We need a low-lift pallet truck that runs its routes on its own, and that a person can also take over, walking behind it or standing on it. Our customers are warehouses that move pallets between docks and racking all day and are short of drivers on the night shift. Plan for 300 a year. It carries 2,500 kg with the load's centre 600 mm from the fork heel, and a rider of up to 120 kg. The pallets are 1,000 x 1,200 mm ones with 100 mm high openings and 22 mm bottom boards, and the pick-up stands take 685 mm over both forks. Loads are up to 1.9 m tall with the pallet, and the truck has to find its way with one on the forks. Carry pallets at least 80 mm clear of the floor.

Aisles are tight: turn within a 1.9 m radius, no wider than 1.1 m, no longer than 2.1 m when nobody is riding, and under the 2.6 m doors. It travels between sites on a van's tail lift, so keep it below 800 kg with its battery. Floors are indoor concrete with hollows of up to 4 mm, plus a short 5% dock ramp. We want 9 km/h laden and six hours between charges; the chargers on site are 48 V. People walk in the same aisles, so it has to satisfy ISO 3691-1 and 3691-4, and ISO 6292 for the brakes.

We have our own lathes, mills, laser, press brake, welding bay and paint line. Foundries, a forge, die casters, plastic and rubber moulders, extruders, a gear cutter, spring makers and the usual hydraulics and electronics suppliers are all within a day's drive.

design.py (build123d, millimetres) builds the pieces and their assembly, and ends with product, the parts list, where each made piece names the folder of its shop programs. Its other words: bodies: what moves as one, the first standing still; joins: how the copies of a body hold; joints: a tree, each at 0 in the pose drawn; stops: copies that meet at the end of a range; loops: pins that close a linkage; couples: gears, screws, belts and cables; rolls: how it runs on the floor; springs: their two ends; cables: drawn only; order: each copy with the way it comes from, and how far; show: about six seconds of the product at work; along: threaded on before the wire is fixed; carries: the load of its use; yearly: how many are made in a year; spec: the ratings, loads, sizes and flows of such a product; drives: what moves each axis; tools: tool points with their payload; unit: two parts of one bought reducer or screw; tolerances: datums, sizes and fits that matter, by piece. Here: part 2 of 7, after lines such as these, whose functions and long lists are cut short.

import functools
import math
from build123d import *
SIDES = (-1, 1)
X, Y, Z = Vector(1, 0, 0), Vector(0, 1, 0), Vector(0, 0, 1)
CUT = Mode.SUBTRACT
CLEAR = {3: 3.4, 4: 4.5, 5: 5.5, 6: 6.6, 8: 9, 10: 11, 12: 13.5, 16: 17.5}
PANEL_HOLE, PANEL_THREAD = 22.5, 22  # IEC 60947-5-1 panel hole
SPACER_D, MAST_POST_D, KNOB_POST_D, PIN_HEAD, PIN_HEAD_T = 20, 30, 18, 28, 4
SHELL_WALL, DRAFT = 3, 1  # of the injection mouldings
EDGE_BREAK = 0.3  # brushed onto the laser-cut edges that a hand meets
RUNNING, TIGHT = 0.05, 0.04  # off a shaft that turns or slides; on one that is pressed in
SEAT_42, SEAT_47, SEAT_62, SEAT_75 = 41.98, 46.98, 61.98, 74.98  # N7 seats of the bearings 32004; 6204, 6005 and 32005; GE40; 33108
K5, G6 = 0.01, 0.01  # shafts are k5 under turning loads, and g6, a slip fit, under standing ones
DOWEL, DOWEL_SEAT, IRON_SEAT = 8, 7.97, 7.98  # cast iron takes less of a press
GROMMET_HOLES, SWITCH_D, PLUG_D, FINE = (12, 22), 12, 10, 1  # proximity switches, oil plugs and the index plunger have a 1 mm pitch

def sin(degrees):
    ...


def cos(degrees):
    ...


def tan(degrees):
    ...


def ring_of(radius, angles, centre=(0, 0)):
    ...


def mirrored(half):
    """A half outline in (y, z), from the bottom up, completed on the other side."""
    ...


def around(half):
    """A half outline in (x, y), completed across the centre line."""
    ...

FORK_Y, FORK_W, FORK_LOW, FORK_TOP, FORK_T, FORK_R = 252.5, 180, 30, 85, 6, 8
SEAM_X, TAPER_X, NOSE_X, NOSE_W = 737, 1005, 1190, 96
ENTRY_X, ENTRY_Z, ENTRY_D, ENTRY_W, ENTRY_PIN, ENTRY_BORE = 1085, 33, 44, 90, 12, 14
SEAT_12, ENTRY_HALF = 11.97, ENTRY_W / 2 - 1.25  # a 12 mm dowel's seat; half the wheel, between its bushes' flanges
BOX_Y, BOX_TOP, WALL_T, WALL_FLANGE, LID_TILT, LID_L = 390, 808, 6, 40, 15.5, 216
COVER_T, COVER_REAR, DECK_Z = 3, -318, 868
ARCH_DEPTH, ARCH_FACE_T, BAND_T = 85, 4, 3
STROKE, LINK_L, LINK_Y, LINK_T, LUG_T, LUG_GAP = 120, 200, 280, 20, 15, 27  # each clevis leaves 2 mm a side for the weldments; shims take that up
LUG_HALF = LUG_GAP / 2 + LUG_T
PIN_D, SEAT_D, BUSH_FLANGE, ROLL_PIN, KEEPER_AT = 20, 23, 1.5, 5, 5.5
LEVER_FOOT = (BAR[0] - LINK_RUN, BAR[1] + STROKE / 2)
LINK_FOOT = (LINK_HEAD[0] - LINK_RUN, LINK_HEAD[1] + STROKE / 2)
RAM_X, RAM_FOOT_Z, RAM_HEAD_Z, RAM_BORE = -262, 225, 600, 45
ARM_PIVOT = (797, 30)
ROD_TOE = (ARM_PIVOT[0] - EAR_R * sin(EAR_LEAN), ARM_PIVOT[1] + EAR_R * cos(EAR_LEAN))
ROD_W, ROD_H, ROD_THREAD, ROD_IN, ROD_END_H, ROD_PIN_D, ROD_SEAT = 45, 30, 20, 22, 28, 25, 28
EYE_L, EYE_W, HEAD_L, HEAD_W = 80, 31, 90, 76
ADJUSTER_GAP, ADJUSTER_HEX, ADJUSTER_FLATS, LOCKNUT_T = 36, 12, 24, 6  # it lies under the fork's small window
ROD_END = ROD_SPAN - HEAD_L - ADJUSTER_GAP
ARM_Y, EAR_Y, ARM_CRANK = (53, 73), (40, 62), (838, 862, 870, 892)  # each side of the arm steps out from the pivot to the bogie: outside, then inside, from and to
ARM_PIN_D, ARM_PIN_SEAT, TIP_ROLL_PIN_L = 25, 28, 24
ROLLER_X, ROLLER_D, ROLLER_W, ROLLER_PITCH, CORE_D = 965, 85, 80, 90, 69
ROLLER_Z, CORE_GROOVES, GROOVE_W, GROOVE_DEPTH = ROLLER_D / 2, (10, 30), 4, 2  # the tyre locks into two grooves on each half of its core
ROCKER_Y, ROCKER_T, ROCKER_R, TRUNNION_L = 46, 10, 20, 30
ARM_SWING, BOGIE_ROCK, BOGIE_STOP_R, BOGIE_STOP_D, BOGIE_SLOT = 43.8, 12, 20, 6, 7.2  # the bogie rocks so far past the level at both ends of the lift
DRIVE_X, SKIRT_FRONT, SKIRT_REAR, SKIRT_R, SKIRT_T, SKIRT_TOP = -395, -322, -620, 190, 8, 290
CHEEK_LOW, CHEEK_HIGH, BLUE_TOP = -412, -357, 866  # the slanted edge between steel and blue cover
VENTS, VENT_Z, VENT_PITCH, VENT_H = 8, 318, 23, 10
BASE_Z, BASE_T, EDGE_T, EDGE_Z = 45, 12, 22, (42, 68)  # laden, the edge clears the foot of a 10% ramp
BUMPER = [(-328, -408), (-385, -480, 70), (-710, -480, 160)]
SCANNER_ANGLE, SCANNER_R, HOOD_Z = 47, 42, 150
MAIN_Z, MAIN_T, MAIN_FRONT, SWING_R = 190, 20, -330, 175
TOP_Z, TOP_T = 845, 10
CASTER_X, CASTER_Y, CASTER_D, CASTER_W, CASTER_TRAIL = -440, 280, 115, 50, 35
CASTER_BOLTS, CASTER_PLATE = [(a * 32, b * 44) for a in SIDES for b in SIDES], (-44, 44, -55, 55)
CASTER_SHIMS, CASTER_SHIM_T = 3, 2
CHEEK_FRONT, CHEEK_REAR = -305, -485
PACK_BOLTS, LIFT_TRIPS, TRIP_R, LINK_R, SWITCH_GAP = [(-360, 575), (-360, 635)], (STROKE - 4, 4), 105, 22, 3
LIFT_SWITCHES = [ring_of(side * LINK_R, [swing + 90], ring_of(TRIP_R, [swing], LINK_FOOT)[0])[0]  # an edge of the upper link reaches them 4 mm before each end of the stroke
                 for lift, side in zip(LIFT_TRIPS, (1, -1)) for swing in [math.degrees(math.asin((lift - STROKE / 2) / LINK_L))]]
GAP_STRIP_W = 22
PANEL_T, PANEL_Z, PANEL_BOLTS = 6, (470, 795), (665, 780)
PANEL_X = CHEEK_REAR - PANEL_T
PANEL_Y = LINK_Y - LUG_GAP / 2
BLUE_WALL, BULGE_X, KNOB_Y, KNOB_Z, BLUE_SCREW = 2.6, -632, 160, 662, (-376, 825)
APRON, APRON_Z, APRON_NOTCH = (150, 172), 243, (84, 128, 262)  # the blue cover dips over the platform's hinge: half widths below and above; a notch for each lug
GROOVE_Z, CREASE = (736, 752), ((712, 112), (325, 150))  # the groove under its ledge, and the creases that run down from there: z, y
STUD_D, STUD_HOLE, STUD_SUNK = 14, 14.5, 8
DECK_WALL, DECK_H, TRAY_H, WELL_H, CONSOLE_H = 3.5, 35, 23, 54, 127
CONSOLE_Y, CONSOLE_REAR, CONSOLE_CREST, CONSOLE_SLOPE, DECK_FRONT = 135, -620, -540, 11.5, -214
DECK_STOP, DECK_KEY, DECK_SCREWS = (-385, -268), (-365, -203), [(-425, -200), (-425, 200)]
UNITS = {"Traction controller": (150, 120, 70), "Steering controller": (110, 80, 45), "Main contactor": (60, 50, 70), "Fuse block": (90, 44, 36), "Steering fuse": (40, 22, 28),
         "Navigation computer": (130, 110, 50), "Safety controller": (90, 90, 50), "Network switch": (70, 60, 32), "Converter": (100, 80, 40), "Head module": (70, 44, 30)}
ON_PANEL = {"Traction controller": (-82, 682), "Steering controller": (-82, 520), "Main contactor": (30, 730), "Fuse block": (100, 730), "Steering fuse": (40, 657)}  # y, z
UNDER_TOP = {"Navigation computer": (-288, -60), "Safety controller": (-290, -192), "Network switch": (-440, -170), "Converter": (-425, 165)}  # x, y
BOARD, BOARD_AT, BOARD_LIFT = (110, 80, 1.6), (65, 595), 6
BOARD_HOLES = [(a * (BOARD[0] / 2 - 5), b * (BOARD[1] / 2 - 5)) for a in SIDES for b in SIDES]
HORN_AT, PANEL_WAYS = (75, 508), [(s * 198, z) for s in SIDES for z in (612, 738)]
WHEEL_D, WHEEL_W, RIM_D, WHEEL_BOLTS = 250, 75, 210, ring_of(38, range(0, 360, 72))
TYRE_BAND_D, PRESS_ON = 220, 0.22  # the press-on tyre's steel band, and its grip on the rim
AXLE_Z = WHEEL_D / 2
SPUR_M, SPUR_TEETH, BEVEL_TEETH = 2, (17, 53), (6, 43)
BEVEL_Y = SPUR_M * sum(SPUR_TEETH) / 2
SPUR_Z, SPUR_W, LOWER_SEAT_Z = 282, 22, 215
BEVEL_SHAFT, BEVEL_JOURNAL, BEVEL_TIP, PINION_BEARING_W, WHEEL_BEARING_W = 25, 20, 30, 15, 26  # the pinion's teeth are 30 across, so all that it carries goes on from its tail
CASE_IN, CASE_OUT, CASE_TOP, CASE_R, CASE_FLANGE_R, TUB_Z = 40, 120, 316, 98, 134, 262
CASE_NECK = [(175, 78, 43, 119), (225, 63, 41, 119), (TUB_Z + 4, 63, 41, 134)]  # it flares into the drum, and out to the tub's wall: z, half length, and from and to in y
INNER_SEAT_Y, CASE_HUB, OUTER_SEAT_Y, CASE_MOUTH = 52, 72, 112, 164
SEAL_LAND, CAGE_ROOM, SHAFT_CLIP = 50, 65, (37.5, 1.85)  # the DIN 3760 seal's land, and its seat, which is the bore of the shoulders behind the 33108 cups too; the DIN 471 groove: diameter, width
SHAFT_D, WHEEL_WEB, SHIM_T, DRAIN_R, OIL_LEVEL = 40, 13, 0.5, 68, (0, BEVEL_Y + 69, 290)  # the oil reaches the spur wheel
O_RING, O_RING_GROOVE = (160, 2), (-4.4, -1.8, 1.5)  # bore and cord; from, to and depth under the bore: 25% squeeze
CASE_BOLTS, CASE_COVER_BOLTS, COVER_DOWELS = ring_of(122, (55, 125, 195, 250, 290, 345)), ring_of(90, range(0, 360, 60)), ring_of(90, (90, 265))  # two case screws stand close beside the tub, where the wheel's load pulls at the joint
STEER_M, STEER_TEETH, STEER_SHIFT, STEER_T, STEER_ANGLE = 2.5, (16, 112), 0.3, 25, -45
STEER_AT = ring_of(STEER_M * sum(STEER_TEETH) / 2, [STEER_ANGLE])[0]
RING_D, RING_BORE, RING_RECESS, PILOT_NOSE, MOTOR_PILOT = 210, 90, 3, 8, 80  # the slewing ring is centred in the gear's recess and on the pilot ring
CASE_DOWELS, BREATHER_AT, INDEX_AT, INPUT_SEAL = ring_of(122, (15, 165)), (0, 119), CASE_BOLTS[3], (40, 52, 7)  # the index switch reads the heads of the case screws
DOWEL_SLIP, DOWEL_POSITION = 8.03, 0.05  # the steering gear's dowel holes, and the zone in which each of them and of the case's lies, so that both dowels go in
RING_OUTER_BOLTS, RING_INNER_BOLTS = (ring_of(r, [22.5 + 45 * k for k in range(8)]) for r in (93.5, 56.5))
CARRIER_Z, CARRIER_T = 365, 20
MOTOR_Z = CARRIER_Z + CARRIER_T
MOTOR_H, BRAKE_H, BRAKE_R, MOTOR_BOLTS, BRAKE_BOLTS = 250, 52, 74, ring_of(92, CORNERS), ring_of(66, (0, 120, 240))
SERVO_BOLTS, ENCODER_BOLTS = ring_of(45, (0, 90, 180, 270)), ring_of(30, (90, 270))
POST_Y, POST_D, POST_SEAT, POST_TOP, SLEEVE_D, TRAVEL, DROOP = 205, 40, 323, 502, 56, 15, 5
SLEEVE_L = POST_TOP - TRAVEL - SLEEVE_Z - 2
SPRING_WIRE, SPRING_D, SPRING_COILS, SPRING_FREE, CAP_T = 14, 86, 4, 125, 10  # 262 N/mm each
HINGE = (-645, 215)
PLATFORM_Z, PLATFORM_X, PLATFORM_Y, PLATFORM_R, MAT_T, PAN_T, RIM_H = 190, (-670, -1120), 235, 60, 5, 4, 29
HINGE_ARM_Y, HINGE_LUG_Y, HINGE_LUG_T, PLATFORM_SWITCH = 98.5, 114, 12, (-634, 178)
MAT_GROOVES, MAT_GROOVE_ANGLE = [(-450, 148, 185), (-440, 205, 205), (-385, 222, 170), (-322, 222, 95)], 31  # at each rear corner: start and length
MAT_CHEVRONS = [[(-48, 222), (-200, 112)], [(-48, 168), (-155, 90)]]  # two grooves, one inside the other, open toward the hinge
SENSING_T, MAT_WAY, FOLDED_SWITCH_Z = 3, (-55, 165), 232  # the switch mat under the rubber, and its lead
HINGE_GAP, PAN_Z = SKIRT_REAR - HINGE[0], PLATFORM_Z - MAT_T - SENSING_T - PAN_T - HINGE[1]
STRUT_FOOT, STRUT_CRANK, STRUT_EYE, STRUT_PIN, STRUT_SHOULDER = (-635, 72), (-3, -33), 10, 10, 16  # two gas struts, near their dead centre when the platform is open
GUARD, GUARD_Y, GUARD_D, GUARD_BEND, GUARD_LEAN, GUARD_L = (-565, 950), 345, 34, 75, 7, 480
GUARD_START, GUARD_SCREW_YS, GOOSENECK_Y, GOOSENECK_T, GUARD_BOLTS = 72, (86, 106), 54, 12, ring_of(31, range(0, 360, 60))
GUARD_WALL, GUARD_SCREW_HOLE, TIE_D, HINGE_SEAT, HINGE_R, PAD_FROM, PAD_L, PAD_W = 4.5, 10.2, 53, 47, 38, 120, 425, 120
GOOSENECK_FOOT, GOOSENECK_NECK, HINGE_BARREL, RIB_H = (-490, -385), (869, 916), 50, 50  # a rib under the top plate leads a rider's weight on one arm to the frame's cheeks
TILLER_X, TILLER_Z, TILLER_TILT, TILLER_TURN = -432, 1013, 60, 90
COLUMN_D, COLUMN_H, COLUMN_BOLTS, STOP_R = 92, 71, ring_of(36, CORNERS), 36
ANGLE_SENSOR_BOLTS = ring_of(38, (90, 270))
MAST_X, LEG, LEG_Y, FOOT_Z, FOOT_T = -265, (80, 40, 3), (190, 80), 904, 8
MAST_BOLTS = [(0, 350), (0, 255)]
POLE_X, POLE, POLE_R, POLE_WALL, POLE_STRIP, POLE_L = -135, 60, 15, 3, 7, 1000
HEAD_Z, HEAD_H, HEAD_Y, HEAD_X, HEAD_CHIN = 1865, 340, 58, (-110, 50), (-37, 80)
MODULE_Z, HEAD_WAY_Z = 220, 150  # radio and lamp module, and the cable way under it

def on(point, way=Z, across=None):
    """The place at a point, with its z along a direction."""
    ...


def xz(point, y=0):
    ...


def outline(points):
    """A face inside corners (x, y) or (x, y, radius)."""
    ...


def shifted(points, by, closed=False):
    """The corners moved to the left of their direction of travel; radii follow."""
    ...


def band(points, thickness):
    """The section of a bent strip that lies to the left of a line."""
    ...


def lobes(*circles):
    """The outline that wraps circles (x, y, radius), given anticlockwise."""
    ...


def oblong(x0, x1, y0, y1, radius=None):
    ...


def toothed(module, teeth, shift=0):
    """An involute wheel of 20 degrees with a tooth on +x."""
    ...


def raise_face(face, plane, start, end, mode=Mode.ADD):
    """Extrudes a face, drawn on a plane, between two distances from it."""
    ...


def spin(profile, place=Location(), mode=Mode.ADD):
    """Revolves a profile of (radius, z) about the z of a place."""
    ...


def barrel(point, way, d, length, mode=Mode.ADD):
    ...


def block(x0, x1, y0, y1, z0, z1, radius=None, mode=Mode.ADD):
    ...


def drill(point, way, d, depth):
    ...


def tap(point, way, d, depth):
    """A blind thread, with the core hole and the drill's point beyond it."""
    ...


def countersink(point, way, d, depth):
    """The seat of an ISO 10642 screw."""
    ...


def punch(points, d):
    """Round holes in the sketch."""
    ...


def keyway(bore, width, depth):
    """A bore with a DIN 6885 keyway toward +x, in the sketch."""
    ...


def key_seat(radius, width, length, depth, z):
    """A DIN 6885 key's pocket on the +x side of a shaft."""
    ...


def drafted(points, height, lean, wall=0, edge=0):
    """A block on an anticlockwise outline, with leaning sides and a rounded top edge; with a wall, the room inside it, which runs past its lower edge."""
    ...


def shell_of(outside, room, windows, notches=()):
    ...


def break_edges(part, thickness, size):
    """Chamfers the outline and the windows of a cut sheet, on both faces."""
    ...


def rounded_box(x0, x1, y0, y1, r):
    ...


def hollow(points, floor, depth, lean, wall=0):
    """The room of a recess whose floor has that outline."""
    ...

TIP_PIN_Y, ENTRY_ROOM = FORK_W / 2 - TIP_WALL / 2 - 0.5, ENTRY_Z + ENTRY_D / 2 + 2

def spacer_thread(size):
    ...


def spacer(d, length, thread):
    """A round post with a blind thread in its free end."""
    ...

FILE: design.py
def headed_pin(grip):
    """A clevis pin with a press seat under its head, cross-drilled for a spring pin."""
    r, seat = PIN_D / 2 - RUNNING / 2, PIN_D / 2 + TIGHT / 2
    with BuildPart() as p:
        spin([(0, PIN_HEAD_T), (PIN_HEAD / 2, PIN_HEAD_T), (PIN_HEAD / 2, 0), (seat, 0), (seat, -5), (r, -5.5), (r, -grip - 11), (r - 1, -grip - 12), (0, -grip - 12)])
        drill((-PIN_D, 0, -grip - KEEPER_AT), X, ROLL_PIN, 2 * PIN_D)
    return p.part


ROD_GRIP = 2 * (LINK_Y - FORK_Y) + LINK_T
HINGE_GRIP = 2 * HINGE_LUG_Y + HINGE_LUG_T


def make_link_pin():
    return headed_pin(2 * LUG_HALF)


def plain_pin(length, cross_holes, d=PIN_D):
    r, half = d / 2 - RUNNING / 2, length / 2
    with BuildPart() as p:
        spin([(0, -half), (r - 1, -half), (r, 1 - half), (r, half - 1), (r - 1, half), (0, half)])
        for z in cross_holes:
            drill((-PIN_D, 0, z), X, ROLL_PIN, 2 * PIN_D)
    return p.part


def make_rod_pin():
    """Fast in the rod's eye, it turns in a bush in each lever, at 53 MPa."""
    return plain_pin(ROD_GRIP, [0], ROD_PIN_D)


def make_arm_pin():
    """Bears on the fork tip's pads at 42 MPa, and turns in the arm's bushes at 54."""
    return plain_pin(FORK_W - 2, [TIP_PIN_Y], ARM_PIN_D)


def make_ear_pin():
    return plain_pin(2 * EAR_Y[1], [0])


def make_trunnion():
    return plain_pin(TRUNNION_L, [(ROCKER_T - TRUNNION_L) / 2])


def make_push_rod():
    """A flat bar, with the eye welded on; x runs from the eye's pin. With its adjuster it buckles at 3.5 times its load."""
    with BuildPart() as p:
        block(EYE_L, ROD_END, -ROD_W / 2, ROD_W / 2, -ROD_H / 2, ROD_H / 2)
        tap((ROD_END, 0, 0), -X, ROD_THREAD, ROD_TAP)
    return p.part


def adjuster_stud():
    m, shoulder, end = ROD_THREAD / 2, ADJUSTER_HEX / 2, ADJUSTER_GAP / 2 + ROD_IN
    return [(m - 1.2, shoulder), (m - 1.2, shoulder + 3), (m, shoulder + 3), (m, end - 1.5), (m - 1.5, end), (0, end)]


def make_rod_adjuster():
    """Right-hand in the rod, left-hand in the head (+z): a sixth of a turn lifts the fork's tip 2.6 mm."""
    with BuildPart() as p:
        with BuildSketch():
            RegularPolygon(ADJUSTER_FLATS / 2, 6, major_radius=False)
        extrude(amount=ADJUSTER_HEX / 2, both=True)
        for s in SIDES:
            spin([(0, ADJUSTER_HEX / 2), *adjuster_stud()], on((0, 0, 0), Z * s))
    return p.part


EYE_PROFILE = [(EYE_L, -ROD_H / 2), (EYE_L, ROD_H / 2), (56, ROD_H / 2, 9), (44, 10, 9), (15.5, 10, 9), (7.5, 18, 18), (-18, 18, 18), (-18, -18, 18), (4, -18, 9), (12, -ROD_H / 2, 9)]
EYE_PIN_WAY = Vector(-1, 0, 1).normalized()  # its spring pin points past the torsion bar
HEAD_PLAN = around([(-HEAD_L, -17), (-18, -17, 9), (-18, -HEAD_W / 2, 3), (18, -HEAD_W / 2, 3)])
ROD_TAP = ROD_IN + 6


def make_rod_eye():
    with BuildPart() as p:
        with BuildSketch(Plane.XZ):
            add(outline(EYE_PROFILE))
            punch([(0, 0)], ROD_PIN_D)
        extrude(amount=EYE_W / 2, both=True)
        drill(EYE_PIN_WAY * ROD_H, -EYE_PIN_WAY, ROLL_PIN, 2 * ROD_H)
    return p.part


def make_rod_head():
    with BuildPart() as p:
        with BuildSketch():
            add(outline(HEAD_PLAN))
            punch([(0, 0)], ROLL_PIN)
        extrude(amount=ROD_END_H / 2, both=True)
        drill((0, -HEAD_W / 2, 0), Y, PIN_D, HEAD_W)
        tap((-HEAD_L, 0, 0), X, ROD_THREAD, ROD_TAP)
    return p.part


BOGIE, ARM_WEB, EAR_BOSS = (ROLLER_X, ROLLER_Z), (846, 38), 17.5
PIVOT_BOSS = (ARM_PIVOT[0] - 3, ARM_PIVOT[1] + 2, 23)  # the eye is thickest behind its pin, which pulls on it there
BOGIE_STOP = ring_of(BOGIE_STOP_R, [180 + ARM_SWING / 2], BOGIE)[0]


def roller_arm_casting():
    out_from, out_to, in_from, in_to = ARM_CRANK
    rear, front = SEAM_X, TAPER_X
    with BuildPart() as side:
        raise_face(lobes(PIVOT_BOSS, (*BOGIE, 21), (ARM_WEB[0], ARM_WEB[1] + 4, 24)), Plane.XZ, -FORK_W, 0)
        raise_face(outline([(rear, EAR_Y[0]), (in_from, EAR_Y[0]), (in_to, ARM_Y[0]), (front, ARM_Y[0]), (front, ARM_Y[1]), (out_to, ARM_Y[1]), (out_from, EAR_Y[1]), (rear, EAR_Y[1])]),
                   Plane.XY, 0, FORK_TOP, Mode.INTERSECT)
        raise_face(lobes(PIVOT_BOSS, (ARM_WEB[0] - 4, ARM_WEB[1], 20), (*ROD_TOE, EAR_BOSS)), Plane.XZ, -EAR_Y[1], -EAR_Y[0])
    with BuildPart() as p:
        add([side.part, side.part.mirror(Plane.XZ)])
        raise_face(oblong(ARM_WEB[0] - 10, ARM_WEB[0] + 22, ARM_WEB[1] - 12, ARM_WEB[1] + 12, 8), Plane.XZ, -ARM_Y[0], ARM_Y[0])
    return p.part


def make_roller_arm():
    with BuildPart() as p:
        add(roller_arm_casting())
        for point, d in ((ARM_PIVOT, ARM_PIN_SEAT), (ROD_TOE, SEAT_D), (BOGIE, SEAT_D)):
            drill(xz(point, -ARM_Y[1]), Y, d, 2 * ARM_Y[1])
        drill(xz(BOGIE_STOP, -ARM_Y[1]), Y, BOGIE_STOP_D, 2 * ARM_Y[1])
    return p.part


def make_rocker():
    seats = [(k * ROLLER_PITCH / 2, 0) for k in (-1, 0, 1)]
    sweep_angle = ARM_SWING / 2 + BOGIE_ROCK - math.degrees((BOGIE_SLOT - BOGIE_STOP_D) / 2 / BOGIE_STOP_R)
    with BuildPart() as p:
        with BuildSketch(Plane.XZ):
            SlotCenterToCenter(ROLLER_PITCH, 2 * ROCKER_R)
            punch(seats, PIN_D)
            SlotArc(Edge.make_three_point_arc(*ring_of(BOGIE_STOP_R, (180 - sweep_angle, 180, 180 + sweep_angle))), BOGIE_SLOT, mode=CUT)
        extrude(amount=ROCKER_T / 2, both=True)
        for x, _ in seats:
            drill((x, 0, -ROCKER_R), Z, ROLL_PIN, 2 * ROCKER_R)
    return p.part


BEARING_Y, AXLE_D = ROLLER_W / 2 - 15, 25  # inner face of each 6204 bearing, and the axle's shoulder between them


def make_roller_axle():
    r, end = (PIN_D - G6) / 2, ROCKER_Y + ROCKER_T / 2
    half = [(AXLE_D / 2, BEARING_Y), (r, BEARING_Y), (r, end - 1), (r - 1, end), (0, end)]
    with BuildPart() as p:
        spin([*half, *[(a, -b) for a, b in reversed(half)]])
        for s in SIDES:
            drill((-PIN_D, 0, s * ROCKER_Y), X, ROLL_PIN, 2 * PIN_D)
    return p.part


def core_skin():
    """Half of the core's outside, from its end to its middle."""
    r, floor = CORE_D / 2, CORE_D / 2 - GROOVE_DEPTH
    grooves = [corner for z in reversed(CORE_GROOVES) for corner in ((r, z + GROOVE_W / 2), (floor, z + GROOVE_W / 2), (floor, z - GROOVE_W / 2), (r, z - GROOVE_W / 2))]
    return [(r, ROLLER_W / 2), *grooves]


def make_roller_core():
    """Its outside is knurled and grooved, and is degreased and brushed with bonding agent before the tyre is moulded on."""
    half = [(20, BEARING_Y), (SEAT_47 / 2, BEARING_Y), (SEAT_47 / 2, ROLLER_W / 2 - 0.5), (24, ROLLER_W / 2), *core_skin()]
    with BuildPart() as p:
        spin([*half, *[(a, -b) for a, b in reversed(half)]])
    return p.part


def tyre(bore, d, width, edge):
    with BuildPart() as p:
        spin([(bore / 2, -width / 2), (d / 2, -width / 2, edge), (d / 2, width / 2, edge), (bore / 2, width / 2)])
    return p.part


def make_roller_tyre():
    half = [(ROLLER_D / 2, ROLLER_W / 2, 4), *core_skin()]
    with BuildPart() as p:
        spin([*half, *[(a, -b, *edge) for a, b, *edge in reversed(half)]])
    return p.part


def make_entry_wheel():
    r, half, bore = ENTRY_D / 2, ENTRY_HALF, ENTRY_BORE / 2
    with BuildPart() as p:
        spin([(bore, -half), (r - 2, -half), (r, 2 - half), (r, half - 2), (r - 2, half), (bore, half)])
    return p.part


# Drive frame

SKIRT_LINE = around([(SKIRT_FRONT, BOX_Y), (SKIRT_REAR, BOX_Y, SKIRT_R)])
SKIRT_LOW = BASE_Z + BASE_T
SKIRT_IN, SKIRT_INSIDE = BOX_Y - SKIRT_T, shifted(SKIRT_LINE, SKIRT_T)
SCANNERS = [Location((SKIRT_REAR + SKIRT_R, s * (BOX_Y - SKIRT_R), SKIRT_LOW), (0, 0, 180 - s * SCANNER_ANGLE)) * Pos(SKIRT_R, 0, 0) for s in SIDES]
SCANNER_SCREWS = [place * Pos(SCANNER_R, k * 20, -BASE_T) for place in SCANNERS for k in SIDES]
SCANNER_WAY_Z, SWITCH_WAY = 80, (165, PLATFORM_SWITCH[1])
DECK_WAYS = [tuple((place * Pos(-30, 0, 0)).position)[:2] for place in SCANNERS] + [(-565, SWITCH_WAY[0])]


def cheek_edge(z):
    """Where the steel side meets the blue cover."""
    return CHEEK_LOW + (CHEEK_HIGH - CHEEK_LOW) * (z - SKIRT_TOP) / (BLUE_TOP - SKIRT_TOP)


def make_skirt(edge=EDGE_BREAK):
    with BuildPart() as p:
        with BuildSketch(Plane.XY.offset(SKIRT_LOW)):
            add(band(SKIRT_LINE, SKIRT_T))
        extrude(amount=SKIRT_TOP - SKIRT_LOW)
        for s in SIDES:
            with BuildSketch(Plane.XZ.offset(s * (BOX_Y - SKIRT_T / 2))):
                add(outline([(SKIRT_FRONT, SKIRT_TOP), (SKIRT_FRONT, BLUE_TOP), (CHEEK_HIGH, BLUE_TOP), (CHEEK_LOW, SKIRT_TOP)]))
                for z in range(VENT_Z, VENT_Z + VENTS * VENT_PITCH, VENT_PITCH):
                    add(oblong(round(cheek_edge(z)) + 14, SKIRT_FRONT - 16, z - VENT_H / 2, z + VENT_H / 2, 3), mode=CUT)
            extrude(amount=SKIRT_T / 2, both=True)
        for place in SCANNERS:  # cable ways
            drill((place * Pos(1, 0, SCANNER_WAY_Z - SKIRT_LOW)).position, -Plane(place).x_dir, GROMMET_HOLES[0], 2 * SKIRT_T)
        drill((SKIRT_REAR, *SWITCH_WAY), X, GROMMET_HOLES[0], SKIRT_T)
        drill((SKIRT_REAR, HINGE_ARM_Y, FOLDED_SWITCH_Z), X, SWITCH_D, SKIRT_T)
        break_edges(p.part, SKIRT_T, edge)
    return p.part


def make_gap_strip():
    """Lies close behind a side cover's rear edge, which moves 9 mm during the lift, and keeps fingers out of that gap."""
    with BuildPart() as p:
        with BuildSketch(Plane.XZ):
            add(oblong(SKIRT_FRONT, SKIRT_FRONT + GAP_STRIP_W, SKIRT_LOW, BLUE_TOP))
        extrude(amount=BAND_T / 2, both=True)
    return p.part


def make_base_plate(edge=EDGE_BREAK):
    rim = shifted(around([(x, -y, *r) for x, y, *r in BUMPER]), EDGE_T)
    front = rim[0][0]
    with BuildPart() as p:
        with BuildSketch(Plane.XY.offset(BASE_Z)):
            add(outline([*rim, (front, -SKIRT_IN), *SKIRT_INSIDE[2:0:-1], (front, SKIRT_IN)]))
            punch([tuple(place.position)[:2] for place in SCANNER_SCREWS], CLEAR[5])
        extrude(amount=BASE_T)
        break_edges(p.part, BASE_T, edge)
    return p.part


HOOD_LINE = mirrored([(76, 0), (76, HOOD_Z - SKIRT_LOW, 2 * BAND_T)])


def make_scanner_hood():
    high = HOOD_Z - SKIRT_LOW
    with BuildPart() as p:
        with BuildSketch(Plane.YZ.offset(1)):
            add(band(HOOD_LINE, BAND_T))
        extrude(amount=24)
        raise_face(outline(around([(25, -68), (95, -32, 10)])), Plane.XY, high - BAND_T, high)
    return p.part


def make_main_deck():
    with BuildPart() as p:
        with BuildSketch(Plane.XY.offset(MAIN_Z)):
            add(outline([(MAIN_FRONT, SKIRT_IN), *SKIRT_INSIDE[1:3], (MAIN_FRONT, -SKIRT_IN)]))
            punch([(DRIVE_X, 0)], 2 * SWING_R)
            punch([(DRIVE_X, s * POST_Y) for s in SIDES], 25)
            punch([(CASTER_X + x, s * CASTER_Y + y) for s in SIDES for x, y in CASTER_BOLTS], 10)
            punch(DECK_WAYS, GROMMET_HOLES[1])
        extrude(amount=MAIN_T)
    return p.part


def make_frame_cheek():
    deck = MAIN_Z + MAIN_T
    with BuildPart() as p:
        with BuildSketch(Plane.XZ):
            add(outline([(MAIN_FRONT, deck), (MAIN_FRONT, 122, 20), (-266, 122, 25), (-232, 195, 30), (-232, 254, 26), (CHEEK_FRONT, 254, 10), (CHEEK_FRONT, TOP_Z),
                         (CHEEK_REAR, TOP_Z), (CHEEK_REAR, 645, 10), (-388, 540, 60), (-388, deck)]))
            punch([LEVER_FOOT, (RAM_X, RAM_FOOT_Z), LINK_FOOT], PIN_D)
            punch(PACK_BOLTS, 8)
            punch(LIFT_SWITCHES, SWITCH_D)
            punch([(STUD_SEAT.X, STUD_SEAT.Z)], STUD_HOLE)
        extrude(amount=LUG_T / 2, both=True)
        for z in PANEL_BOLTS:
            tap((CHEEK_REAR, 0, z), X, 6, 14)
    return p.part


def ears(name):
    """The two fixing holes of an electrical unit, about its middle."""
    return [(k * (UNITS[name][0] / 2 + 8), 0) for k in SIDES]


UNIT_PLACES = {**{name: on((PANEL_X, *at), -X, Y if name.startswith("Steering") else Z) for name, at in ON_PANEL.items()},
               **{name: on((*at, TOP_Z), -Z, X if name == "Safety controller" else Y) for name, at in UNDER_TOP.items()},
               "Head module": on((POLE_X - POLE / 2, 0, HEAD_Z + MODULE_Z), -X, Z)}
UNIT_SCREWS = {name: [place * Pos(x, y, 3) for x, y in ears(name)] for name, place in UNIT_PLACES.items()}
MAST_SCREWS = [(MAST_X + x, s * y) for s in SIDES for x, y in MAST_BOLTS]
TOP_WAYS = [(MAST_X, LEG_Y[0]), (-366, -140), DECK_KEY]


def make_top_plate():
    with BuildPart() as p:
        with BuildSketch(Plane.XY.offset(TOP_Z)):
            add(outline(around([(-222, 375, 8), (SKIRT_FRONT, 375), (SKIRT_FRONT, SKIRT_IN), (CHEEK_HIGH + 2, SKIRT_IN), (CHEEK_HIGH + 2, 373), (-492, 369, 100)])))
            punch([(TILLER_X, 0)], 38)
            punch([(TILLER_X + x, y) for x, y in COLUMN_BOLTS], CLEAR[8])
            punch([(TILLER_X + x, y) for x, y in ANGLE_SENSOR_BOLTS], 4)
            punch([tuple(place.position)[:2] for name in UNDER_TOP for place in UNIT_SCREWS[name]], 5)
            punch(TOP_WAYS, GROMMET_HOLES[1])
        extrude(amount=TOP_T)
    return p.part


TOP_FACE = TOP_Z + TOP_T


def make_mast_post():
    return spacer(MAST_POST_D, FOOT_Z - TOP_FACE, 10)


def make_deck_spacer():
    return spacer(SPACER_D, DECK_Z + TRAY_H - DECK_WALL - TOP_FACE, 6)


def make_gooseneck():
    (x, z), (rear, front), (low, high) = GUARD, GOOSENECK_FOOT, GOOSENECK_NECK
    with BuildPart() as p:
        with BuildSketch(Plane.XZ):
            add(outline([(front, TOP_FACE), (front, TOP_FACE + 8), (-455, high, 30), (x + HINGE_R, high, 8), (x + HINGE_R, z + HINGE_R, HINGE_R), (x - HINGE_R, z + HINGE_R, HINGE_R), (x - HINGE_R, 905, 30),
                         (-550, low, 20), (rear, low, 10), (rear, TOP_FACE)]))
            punch([GUARD], HINGE_SEAT)
            punch([(x + a, z + b) for a, b in GUARD_BOLTS], 6)
        extrude(amount=GOOSENECK_T / 2, both=True)
    return p.part


def make_top_rib():
    half = PANEL_Y - LUG_T
    with BuildPart() as p:
        with BuildSketch(Plane.YZ.offset(CHEEK_REAR)):
            add(oblong(-half, half, TOP_Z - RIB_H, TOP_Z))
            punch([(0, TOP_Z - 2 - HUB_L + HUB_SCREW_Z)], 12)  # for the key of the angle sensor's hub
        extrude(amount=TOP_T)
    return p.part


TIE_L = 2 * GOOSENECK_Y - GOOSENECK_T


def make_gooseneck_tie():
    """Joins the goosenecks into a frame, and takes the barrels of both guard hinges."""
    with BuildPart() as p:
        with BuildSketch():
            Circle(TIE_D / 2)
            punch([(0, 0)], HINGE_SEAT)
        extrude(amount=TIE_L)
    return p.part


def make_hinge_lug():
    x, z = HINGE
    with BuildPart() as p:
        with BuildSketch(Plane.XZ):
            add(outline([(SKIRT_REAR, 160), (SKIRT_REAR, z + 22), (x - 22, z + 22, 22), (x - 22, z - 12, 20), (x - 2, 160, 8)]))
            punch([HINGE], PIN_D)
            punch([PLATFORM_SWITCH], SWITCH_D)
        extrude(amount=HINGE_LUG_T / 2, both=True)
    return p.part


def make_strut_lug():
    x, z = STRUT_FOOT
    with BuildPart() as p:
        with BuildSketch(Plane.XZ):
            add(outline([(SKIRT_REAR, SKIRT_LOW), (SKIRT_REAR, z + 24), (x - 14, z + 12, 10), (x - 14, SKIRT_LOW)]))
            punch([STRUT_FOOT], 8)
        extrude(amount=LUG_T / 2, both=True)
    return p.part


BOARD_PLACE = on((PANEL_X - BOARD_LIFT, *BOARD_AT), -X, -Y)
STANDOFFS = [BOARD_PLACE * Pos(x, y, -BOARD_LIFT - PANEL_T) for x, y in BOARD_HOLES]
PANEL_SCREWS = [(s * (PANEL_Y - LUG_T / 2), z) for s in SIDES for z in PANEL_BOLTS]


def make_electrical_panel():
    with BuildPart() as p:
        with BuildSketch(Plane.YZ.offset(PANEL_X)):
            add(outline(mirrored([(150, PANEL_Z[0], 10), (PANEL_Y + 3, 540, 10), (PANEL_Y + 3, PANEL_Z[1], 6)])))
            punch(PANEL_SCREWS, CLEAR[6])
            punch([tuple(place.position)[1:] for name in ON_PANEL for place in UNIT_SCREWS[name]], 5)
            punch([tuple(place.position)[1:] for place in STANDOFFS], 4.2)
            punch([(s * KNOB_Y, KNOB_Z) for s in SIDES], CLEAR[8])
            punch([HORN_AT], 6)
            with Locations(*PANEL_WAYS):
                RectangleRounded(56, 84, 12, mode=CUT)
        extrude(amount=PANEL_T)
    return p.part


KNOB_POST_L = PANEL_X - BULGE_X - BLUE_WALL


def make_cover_post():
    with BuildPart() as p:
        barrel((0, 0, 0), Z, KNOB_POST_D, KNOB_POST_L)
        tap((0, 0, 0), Z, 8, spacer_thread(8))
        tap((0, 0, KNOB_POST_L), -Z, 8, spacer_thread(8))
    return p.part


def make_control_board():
    with BuildPart() as p:
        with BuildSketch():
            Rectangle(*BOARD[:2])
            punch(BOARD_HOLES, 3.2)
        extrude(amount=BOARD[2])
    return p.part


BLUE_LOW, BLUE_DRAFT, BLUE_GAP, BLUE_TUCK = SKIRT_TOP + 1, 2, 1.5, 5
BLUE_SLOPE = BLUE_TUCK / (BLUE_TOP - BLUE_LOW)
BLUE_SCREW_Y = BOX_Y + 1 - (BLUE_SCREW[1] - BLUE_LOW) * BLUE_SLOPE + (BLUE_SCREW[0] - CHEEK_HIGH) * tan(BLUE_DRAFT)
BLUE_SCREWS = [on(xz(BLUE_SCREW, s * BLUE_SCREW_Y), (-tan(BLUE_DRAFT), s, BLUE_SLOPE)) for s in SIDES]
STUD_L = round(BLUE_SCREW_Y - BLUE_WALL - LINK_Y - LUG_HALF + STUD_SUNK)
STUD_SEAT = (BLUE_SCREWS[0] * Pos(0, 0, -BLUE_WALL - STUD_L + STUD_SUNK / 2)).position
BLUE_HOLES = [*[((BULGE_X, s * KNOB_Y, KNOB_Z), X, CLEAR[8], 2 * BLUE_WALL) for s in SIDES], *[((place * Pos(0, 0, 0.5)).position, -Plane(place).z_dir, CLEAR[6], 2 * BLUE_WALL) for place in BLUE_SCREWS]]

@functools.cache
def blue_form(wall, past=0):
    """The rear cover's outside, or with a wall its inside; it runs past its edges by that much."""
    def section(z):
        k = (z - BLUE_LOW) / (BLUE_TOP - BLUE_LOW)
        rear, half, r = SKIRT_REAR + 120 * k, BOX_Y + 1 - BLUE_TUCK * k, SKIRT_R - 5 - 75 * k
        front = CHEEK_HIGH + past
        line = around([(front, half - wall + past * tan(BLUE_DRAFT)), (rear + wall * 1.02, half - wall + (rear + wall - CHEEK_HIGH) * tan(BLUE_DRAFT), r - wall)])
        return Pos(0, 0, z) * outline(line)

    with BuildPart() as bulge:
        add(on((-470, 0, 0), -X, Z) * drafted(rounded_box(200, 822, -226, 226, 75), -470 - BULGE_X, 9, wall, 28))
        add(on((BULGE_X, 0, 0), -X, Z) * hollow(rounded_box(*GROOVE_Z, -240, 240, 6), -5, 9, 62, 1.1 * wall), mode=CUT)
        for s in SIDES:
            top, foot = (Vector(BULGE_X, s * y, z) for z, y in CREASE)
            add(on(top, -X, foot - top) * hollow(rounded_box(0, (foot - top).length, -3, 3, 2.5), -3, 7, 62, 1.1 * wall), mode=CUT)
    with BuildPart() as p:
        loft([section(z) for z in (BLUE_LOW - 20, BLUE_TOP + past)], ruled=True)
        add(bulge.part)
        fillet([e for e in p.edges(Select.NEW) if e.center().Z > BLUE_LOW + 20], 8 + wall)
        split(bisect_by=Plane.XY.offset(BLUE_LOW - past))
        extrude(p.faces().filter_by(Plane.XY).sort_by(Axis.Z)[0], amount=BLUE_LOW - APRON_Z)
    return p.part


def make_blue_cover():
    with BuildPart() as p:
        add(blue_form(0))
        add(blue_form(BLUE_WALL, 5), mode=CUT)
        edge = [(cheek_edge(z) - BLUE_GAP, z) for z in (SKIRT_TOP, BLUE_TOP + 1)]
        raise_face(outline([*edge, (SKIRT_FRONT, BLUE_TOP + 1), (SKIRT_FRONT, SKIRT_TOP)]), Plane.XZ, -2 * BOX_Y, 2 * BOX_Y, CUT)
        for s in SIDES:
            raise_face(outline([(s * APRON[0], APRON_Z), (s * APRON[1], BLUE_LOW), (s * 2 * BOX_Y, BLUE_LOW), (s * 2 * BOX_Y, APRON_Z)]), Plane.YZ, BULGE_X - 1, SKIRT_FRONT, CUT)
            block(BULGE_X - 1, SKIRT_REAR, *sorted(s * y for y in APRON_NOTCH[:2]), APRON_Z, APRON_NOTCH[2], mode=CUT)
        for hole in BLUE_HOLES:
            drill(*hole)
    return p.part


def make_cover_stud():
    """Is welded into a hole of the outer frame cheek, square to the blue cover's side."""
    return spacer(STUD_D, STUD_L, 6)


def knee_form(wall):
    """The knee guard's outside, or with a wall its room."""
    plan = rounded_box(CONSOLE_REAR + 4, -440, 4 - CONSOLE_Y, CONSOLE_Y - 4, 42)
    with BuildPart() as p:
        loft([Pos(0, 0, z) * outline(shifted(plan, wall + inset, True)) for z, inset in ((785, 11), (BLUE_TOP - 5, 0.1), (BLUE_TOP + bool(wall), 0))], ruled=True)
        add(blue_form(0, 5), mode=CUT)
    return p.part


def make_knee_guard():
    """Closes the console's overhang; it is bonded to the blue cover."""
    return shell_of(knee_form(0), knee_form(SHELL_WALL), [])


def console_top(x):
    """The height of the console's slope above the deck's lower edge."""
    return CONSOLE_H - (x - CONSOLE_CREST) * tan(CONSOLE_SLOPE)


@functools.cache
def deck_form(wall):
    """The deck's outside, or with a wall its inside, on its lower edge."""
    with BuildPart() as console:
        add(drafted(rounded_box(CONSOLE_REAR, DECK_FRONT - 3, -CONSOLE_Y, CONSOLE_Y, 46), CONSOLE_H + 10, 4, wall))
        crown = shifted([(-190, console_top(-190)), (CONSOLE_CREST, CONSOLE_H, 120), (CONSOLE_REAR - 10, CONSOLE_H)], wall)
        raise_face(outline([*crown, (crown[-1][0], 200), (crown[0][0], 200)]), Plane.XZ, -200, 200, CUT)
        fillet([e for e in console.edges() if e.bounding_box().min.Z > DECK_H and e.bounding_box().size.Y < 2 * CONSOLE_Y - 62 or e.bounding_box().min.Z > DECK_H and not -600 < e.center().X < -235], 17 - wall)
        before = console.edges()
        add(hollow(rounded_box(-511, -366, -72, 72, 28), WELL_H, 90, 12, wall), mode=CUT)
        fillet([e for e in console.edges() if e not in before and abs(e.center().Y) < 100 and e.bounding_box().min.Z > WELL_H + 10 and -535 < e.center().X < -340 and e.bounding_box().size.Y < 190], 8 - wall)
    with BuildPart() as p:
        add(drafted([(DECK_FRONT, -385, 20), (DECK_FRONT, 385, 20), (-503, 385, 110), (-503, -385, 110)], DECK_H, 5, wall, 12))
        for s in SIDES:
            tray = [(-332, 165, 10), (-332, 335, 12), (-458, 335, 66), (-458, 165, 10)]
            add(hollow(tray if s > 0 else [(x, -y, r) for x, y, r in reversed(tray)], TRAY_H, 14, 40, wall), mode=CUT)
        add(console.part)
    return p.part


def on_console(x):
    return on((x, 0, DECK_Z + console_top(x)), (sin(CONSOLE_SLOPE), 0, cos(CONSOLE_SLOPE)), Y)


CONSOLE_GAUGE, CONSOLE_BUTTON = on_console(-312), on_console(-260)


DECK_HOLES = [  # start, direction, diameter, depth
    *[((x, y, WELL_H + 2), -Z, d, WELL_H) for (x, y), d in [((TILLER_X, 0), COLUMN_D + 6), (DECK_STOP, PANEL_HOLE), (DECK_KEY, PANEL_HOLE), (TOP_WAYS[0], 28),
                                                             *[(at, CLEAR[6]) for at in DECK_SCREWS], *[(at, MAST_POST_D + 2) for at in MAST_SCREWS]]],
    *[((place * Pos(0, 0, 1)).position - Z * DECK_Z, -Plane(place).z_dir, PANEL_HOLE, 20) for place in (CONSOLE_GAUGE, CONSOLE_BUTTON)],
    *[((GUARD[0], s * CONSOLE_Y, GUARD[1] - DECK_Z), Y * -s, GUARD_D + 4, 40) for s in SIDES],
    *[((CONSOLE_REAR, s * y, GUARD[1] - DECK_Z + (GUARD[0] - CONSOLE_REAR) * tan(GUARD_LEAN)), (cos(GUARD_LEAN), 0, -sin(GUARD_LEAN)), 17, 25) for s in SIDES for y in GUARD_SCREW_YS],  # for a key
]


def make_deck():
    with BuildPart() as p:
        add(deck_form(0))
        add(deck_form(DECK_WALL), mode=CUT)
        for hole in DECK_HOLES:
            drill(*hole)
    return p.part


# Drive unit

def roof(z, lean=1.5):
    """What lies above a shallow valley along y, or with a negative lean above a low ridge: the draft of a level face."""
    return outline([(0, z), (160, z + 160 * tan(lean)), (160, 400), (-160, 400), (-160, z + 160 * tan(lean))])


AXLE = on((0, 0, AXLE_Z), Y, Z)


def gear_case_casting(stock=0):
    with BuildPart() as flange:
        barrel((0, 0, CASE_TOP - 18), Z, 2 * CASE_FLANGE_R, 18 + 3 * stock)
        raise_face(roof(CASE_TOP - 18), Plane.XZ, -200, 200, Mode.INTERSECT)
    with BuildPart() as tub:
        raise_face(lobes((0, 0, 36), (0, BEVEL_Y, 69)), Plane.XY, TUB_Z, CASE_TOP)
        raise_face(roof(TUB_Z), Plane.XZ, -200, 200, Mode.INTERSECT)
    with BuildPart() as p:
        spin([(0, CASE_IN - 1), (52, CASE_IN + 1), (CASE_R, 64, 10), (CASE_R, CASE_OUT + 3 * stock), (0, CASE_OUT + 3 * stock)], AXLE)
        if stock:
            raise_face(roof(CASE_OUT + 2.2 * stock, -1.2), Plane.XY, 0, CASE_TOP, CUT)
        for z, half, inner, outer in CASE_NECK:
            with BuildSketch(Plane.XY.offset(z)):
                with Locations((0, (inner + outer) / 2)):
                    Ellipse(half, (outer - inner) / 2)
        loft()
        add(tub.part)
        add(flange.part)
        if stock:
            raise_face(roof(CASE_TOP + 2.4 * stock, -1.2), Plane.XZ, -200, 200, CUT)
    return p.part


def gear_case_rooms(reach=0):
    """What the core leaves open; with a reach, its prints too."""
    with BuildPart() as p:
        spin([(0, CASE_IN - 2 - reach), (29, CASE_IN - 2 - reach), (29, CASE_HUB), (50, CASE_HUB, 6), (79, 78, 6), (79, CASE_OUT + reach), (0, CASE_OUT + reach)], AXLE)
        barrel((0, BEVEL_Y, AXLE_Z + 49), Z, 38, TUB_Z - AXLE_Z)
        raise_face(lobes((0, 0, 26), (0, BEVEL_Y, 59)), Plane.XY, TUB_Z + 12, CASE_TOP + reach)
    return p.part


CASE_BORES = ((CASE_IN - 2, CAGE_ROOM), (INNER_SEAT_Y - SHIM_T, SEAT_75), (CASE_OUT - 8, CASE_MOUTH))  # seal, bearing, cover


def make_gear_case():
    """The steering gear closes it from above, on anaerobic flange sealant, and the cover from the side; two dowels locate each."""
    with BuildPart() as p:
        add(gear_case_casting())
        add(gear_case_rooms(), mode=CUT)
        for y, d in CASE_BORES:
            drill((0, y, AXLE_Z), Y, d, CASE_OUT - y)
        spin([(0, CASE_OUT - 1), (CASE_MOUTH / 2, CASE_OUT - 1), (CASE_MOUTH / 2 + 1, CASE_OUT), (0, CASE_OUT)], AXLE, CUT)  # lead-in for the O-ring
        drill((0, BEVEL_Y, LOWER_SEAT_Z - SHIM_T), Z, SEAT_47, CASE_TOP)
        drill(OIL_LEVEL, -Y, PLUG_D, 12)
        for x, y in CASE_BOLTS:
            drill((x, y, CASE_TOP), -Z, 8, 20)
        for x, y in CASE_DOWELS:
            drill((x, y, CASE_TOP), -Z, IRON_SEAT, 20)
        for a, b in CASE_COVER_BOLTS:
            tap((AXLE * Pos(a, b, CASE_OUT)).position, -Y, 6, 13)
        for a, b in COVER_DOWELS:
            drill((AXLE * Pos(a, b, CASE_OUT)).position, -Y, IRON_SEAT, 18)
    return p.part


def make_case_cover():
    """Its dowels keep the outer bearing in line with the inner one, and take its radial load; the spigot only holds the O-ring."""
    seat, spigot, bore = OUTER_SEAT_Y - CASE_OUT, CASE_MOUTH / 2 - 0.1, SEAT_75 / 2
    floor, (low, high, depth) = seat + WHEEL_BEARING_W + SHIM_T, O_RING_GROOVE
    root = CASE_MOUTH / 2 - depth
    with BuildPart() as p:
        spin([(0, 26), (CAGE_ROOM / 2, 26), (CAGE_ROOM / 2, floor), (bore, floor), (bore, seat + 1.5), (bore + 0.5, seat + 1), (spigot - 1, seat + 1), (spigot, seat + 2), (spigot, low), (root, low), (root, high), (spigot, high),
              (spigot, 0), (CASE_R, 0), (CASE_R, 9.5), (CASE_R - 0.5, 10), (56, 10), (43, 31), (0, 31)])
        drill((-DRAIN_R, 0, seat), Z, PLUG_D, 20)
        for x, y in CASE_COVER_BOLTS:
            drill((x, y, 0), Z, CLEAR[6], 10)
        for x, y in COVER_DOWELS:
            drill((x, y, 0), Z, DOWEL + 2 * G6, 10)
    return p.part


WHEEL_SEAT, CROWN_KEY = 26, (12, 32, 5, 95)  # the key: width, length, depth in the shaft, middle
LAND_END, SHAFT_END = INNER_SEAT_Y - 3, OUTER_SEAT_Y + WHEEL_BEARING_W


def make_wheel_shaft():
    r, land, groove, wide = (SHAFT_D + K5) / 2, SEAL_LAND / 2, SHAFT_CLIP[0] / 2, SHAFT_CLIP[1]
    with BuildPart() as p:
        spin([(0, 14), (24, 14), (25 - RUNNING / 2, 15), (25 - RUNNING / 2, WHEEL_SEAT), (50, WHEEL_SEAT), (50, 38), (land, 38), (land, LAND_END), (land - 2, INNER_SEAT_Y), (r, INNER_SEAT_Y),
              (r, SHAFT_END), (groove, SHAFT_END), (groove, SHAFT_END + wide), (r, SHAFT_END + wide), (r, SHAFT_END + 5), (SHAFT_D / 2 - 1, SHAFT_END + 6), (0, SHAFT_END + 6)])
        for x, y in WHEEL_BOLTS:
            drill((x, y, WHEEL_SEAT), Z, 12, 12)
        key_seat(SHAFT_D / 2, *CROWN_KEY)
    return p.part


def make_wheel_hub():
    half = WHEEL_W / 2
    with BuildPart() as p:
        spin([(25, WHEEL_WEB), (86, WHEEL_WEB), (94, 4), (96, -half), (RIM_D / 2 - 1, -half), (RIM_D / 2, 2 - half), (RIM_D / 2, half), (62, half), (56, WHEEL_SEAT), (25.5, WHEEL_SEAT), (25, WHEEL_SEAT - 0.5)])
        for x, y in WHEEL_BOLTS:
            drill((x, y, WHEEL_WEB), Z, CLEAR[12], WHEEL_SEAT - WHEEL_WEB)
    return p.part


def make_drive_tyre():
    return tyre(TYRE_BAND_D, WHEEL_D, WHEEL_W, 8)


def make_tyre_band():
    with BuildPart() as p:
        with BuildSketch():
            Circle(TYRE_BAND_D / 2)
            punch([(0, 0)], RIM_D - PRESS_ON)
        extrude(amount=WHEEL_W / 2, both=True)
    return p.part


def keyed_gear(face, width, *key):
    with BuildPart() as p:
        with BuildSketch():
            add(face)
            keyway(*key)
        extrude(amount=width)
    return p.part


SMALL_KEY, SPUR_KEY, PINION_W = (16, 5, 2.3), (BEVEL_SHAFT, 8, 3.3), 24  # bore, key width, depth in the hub


def make_motor_pinion():
    return keyed_gear(toothed(SPUR_M, SPUR_TEETH[0]), PINION_W, *SMALL_KEY)


def make_spur_wheel():
    return keyed_gear(toothed(SPUR_M, SPUR_TEETH[1]), SPUR_W, *SPUR_KEY)


def make_spur_spacer():
    """The pinion's nut clamps the spur wheel, this sleeve and the lower bearing's cone against the pinion's head."""
    bore, length = BEVEL_SHAFT / 2 + 0.1, SPUR_Z - LOWER_SEAT_Z - PINION_BEARING_W
    with BuildPart() as p:
        spin([(bore, 0), (16, 0), (16, length), (bore, length)])
    return p.part


def make_steering_pinion():
    return keyed_gear(toothed(STEER_M, STEER_TEETH[0], STEER_SHIFT), PINION_W, *SMALL_KEY)


UPPER_SEAT = ((SEAT_42, PINION_BEARING_W + SHIM_T), (36, 18))


def gear_bore():
    """The steering gear's inside, from below: the seat of the input seal and the recess of the slewing ring."""
    (_, seal, width), floor, recess = INPUT_SEAL, STEER_T - RING_RECESS, (RING_D + RUNNING) / 2
    return [(22, 0), (22, floor - width), (seal / 2, floor - width), (seal / 2, floor - 0.5), (seal / 2 + 0.5, floor), (recess, floor), (recess, STEER_T - 0.5), (recess + 0.5, STEER_T)]


def make_steering_gear():
    with BuildPart() as p:
        with BuildSketch():
            add(toothed(STEER_M, STEER_TEETH[1], -STEER_SHIFT))
            punch(CASE_BOLTS, CLEAR[8])
            punch(CASE_DOWELS, DOWEL_SLIP)
            punch(RING_OUTER_BOLTS, 8)
            punch([BREATHER_AT], PLUG_D)
        extrude(amount=STEER_T)
        spin([(0, 0), *gear_bore(), (0, STEER_T)], mode=CUT)
        for d, depth in UPPER_SEAT:
            drill((0, BEVEL_Y, 0), Z, d, depth)
    return p.part


def make_pilot_ring():
    """Pressed into the carrier: its nose centres the slewing ring, its bore the traction motor."""
    seat, nose, bore = RING_BORE / 2 + TIGHT, (RING_BORE - RUNNING) / 2, MOTOR_PILOT / 2
    with BuildPart() as p:
        spin([(bore, -PILOT_NOSE), (nose - 1, -PILOT_NOSE), (nose, 1 - PILOT_NOSE), (nose, 0), (seat, 1), (seat, CARRIER_T), (bore + 0.5, CARRIER_T), (bore, CARRIER_T - 0.5)])
    return p.part


PILOTS = (((0, 0), RING_BORE), (STEER_AT, 50))  # of the pilot ring and the steering motor


def make_carrier():
    with BuildPart() as p:
        with BuildSketch():
            add(lobes((0, -POST_Y, 43), (*STEER_AT, 58), (0, POST_Y, 43), (0, 0, 114)))
            for at, d in PILOTS:
                punch([at], d)
            punch([(0, s * POST_Y) for s in SIDES], SLEEVE_D + 0.3)
            punch(MOTOR_BOLTS, 10)
            punch([INDEX_AT], SWITCH_D)
            punch([(STEER_AT[0] + x, STEER_AT[1] + y) for x, y in SERVO_BOLTS], 6)
        extrude(amount=CARRIER_T)
        for x, y in RING_INNER_BOLTS:
            countersink((x, y, CARRIER_T), -Z, 8, CARRIER_T)
    return p.part


PINION_GUARD_LINE = mirrored([(27, CARRIER_Z), (27, CASE_TOP - 7, BAND_T)])


def make_pinion_guard():
    """A stirrup under the carrier, round the steering pinion; x points away from the steering axis."""
    with BuildPart() as p:
        with BuildSketch(Plane.YZ.offset(-15)):
            add(band(PINION_GUARD_LINE, BAND_T))
        extrude(amount=43)
    return p.part


def make_guide_sleeve():
    r, bore = SLEEVE_D / 2, POST_D / 2 + 2
    with BuildPart() as p:
        spin([(bore + 0.5, 0), (r, 0), (r, SLEEVE_L), (bore + 0.5, SLEEVE_L), (bore, SLEEVE_L - 0.5), (bore, 0.5)])
    return p.part


def make_guide_post():
    seat, top, r = POST_SEAT - MAIN_Z - MAIN_T, POST_TOP - MAIN_Z - MAIN_T, POST_D / 2 - RUNNING
    spigot = 12  # loose in the deck, so that the post finds its sleeve before it is screwed down
    with BuildPart() as p:
        spin([(0, 1 - MAIN_T), (spigot - 1, 1 - MAIN_T), (spigot, 2 - MAIN_T), (spigot, 0), (26, 0), (26, seat), (r, seat), (r, top - 1), (r - 1, top), (0, top)])
        tap((0, 0, 1 - MAIN_T), Z, 16, 36)
        tap((0, 0, top), -Z, 16, 30)
    return p.part


def make_caster_shim():
    """One comes out from over each castor for every 2 mm that the drive tyre has worn."""
    with BuildPart() as p:
        with BuildSketch():
            add(oblong(*CASTER_PLATE, 10))
            punch(CASTER_BOLTS, CLEAR[10])
        extrude(amount=CASTER_SHIM_T)
    return p.part


def make_spring_cap():
    with BuildPart() as p:
        with BuildSketch():
            Circle(SPRING_D / 2 + 1)
            punch([(0, 0)], CLEAR[16])
        extrude(amount=CAP_T)
    return p.part


def make_suspension_spring():
    with BuildPart() as p:
        barrel((0, 0, 0), Z, SPRING_D, POST_TOP - MOTOR_Z)
        drill((0, 0, 0), Z, SPRING_D - 2 * SPRING_WIRE, POST_TOP - MOTOR_Z)
    return p.part


# Platform, about its hinge

PAN_X = [x - HINGE[0] for x in PLATFORM_X]
PLATFORM_LINE = around([(PAN_X[0], PLATFORM_Y), (PAN_X[1], PLATFORM_Y, PLATFORM_R)])
MAT_LINE = shifted([(x, y, r[0] if r else 8) for x, y, *r in PLATFORM_LINE], 3, True)


def make_platform_pan(edge=EDGE_BREAK):
    with BuildPart() as p:
        with BuildSketch(Plane.XY.offset(PAN_Z)):
            add(outline(PLATFORM_LINE))
            punch([MAT_WAY], 10)
        extrude(amount=PAN_T)
        break_edges(p.part, PAN_T, edge)
    return p.part


def make_platform_rim(edge=EDGE_BREAK):
    with BuildPart() as p:
        with BuildSketch(Plane.XY.offset(PAN_Z)):
            add(band(PLATFORM_LINE, BAND_T))
        extrude(amount=-RIM_H)
        break_edges(p.part, BAND_T, edge)
    return p.part


def make_hinge_arm(edge=EDGE_BREAK):
    """Its heel bears on the skirt when the platform is open, its nose when it is folded."""
    with BuildPart() as p:
        with BuildSketch(Plane.XZ):
            add(outline([(HINGE_GAP, -40), (21, -30), (21, 21, 21), (-8, 21), (-12, HINGE_GAP), (-23, HINGE_GAP), (-23, PAN_Z), (PAN_X[1] + BAND_T, PAN_Z), (PAN_X[1] + BAND_T, PAN_Z - 14),
                         (-120, -65, 100), (HINGE_GAP, -65)]))
            punch([(0, 0)], SEAT_D)
            punch([STRUT_CRANK], 8)
        extrude(amount=LUG_T / 2, both=True)
        break_edges(p.part, LUG_T, edge)
    return p.part


def make_hinge_pin():
    return headed_pin(HINGE_GRIP)


def make_mat():
    with BuildPart() as p:
        add(drafted(MAT_LINE, MAT_T, 10))
        for s in SIDES:
            for x, y, length in MAT_GROOVES:
                add(Location((x, s * y, 0), (0, 0, -s * MAT_GROOVE_ANGLE)) * hollow(rounded_box(0, length, -3.5, 3.5, 3), MAT_T - 2, 3, 15), mode=CUT)
        for half in MAT_CHEVRONS:
            line = around(half)
            add(hollow([*line, *reversed(shifted(line, 5))], MAT_T - 2, 3, 15), mode=CUT)
    return p.part


def torsion_spring(wire, radius, turns, pitch, first_leg, last_leg):
    """A coil about z, drawn as a plain ring, with a straight leg at each end: (angle where it leaves, way round, length)."""
    half = turns * pitch / 2
    with BuildPart() as p:
        spin([(radius - wire / 2, -half - wire / 2), (radius + wire / 2, -half - wire / 2), (radius + wire / 2, half + wire / 2), (radius - wire / 2, half + wire / 2)])
        for z, (angle, way, length) in ((-half, first_leg), (half, last_leg)):
            barrel((radius * cos(angle), radius * sin(angle), z), (-way * sin(angle), way * cos(angle), 0), wire - 0.02, length)
    return p.part


def leg_tip(radius, leg):
    angle, way, length = leg
    return (radius * cos(angle) - way * length * sin(angle), radius * sin(angle) + way * length * cos(angle))


TILT_SPRING = (5, 22.5, 6.4, 5.2, (31.8, 1, 56), (238.6, -1, 48))  # 2.9 Nm upright and 10.2 Nm fully down, at 910 MPa


def make_tilt_spring():
    return torsion_spring(*TILT_SPRING)
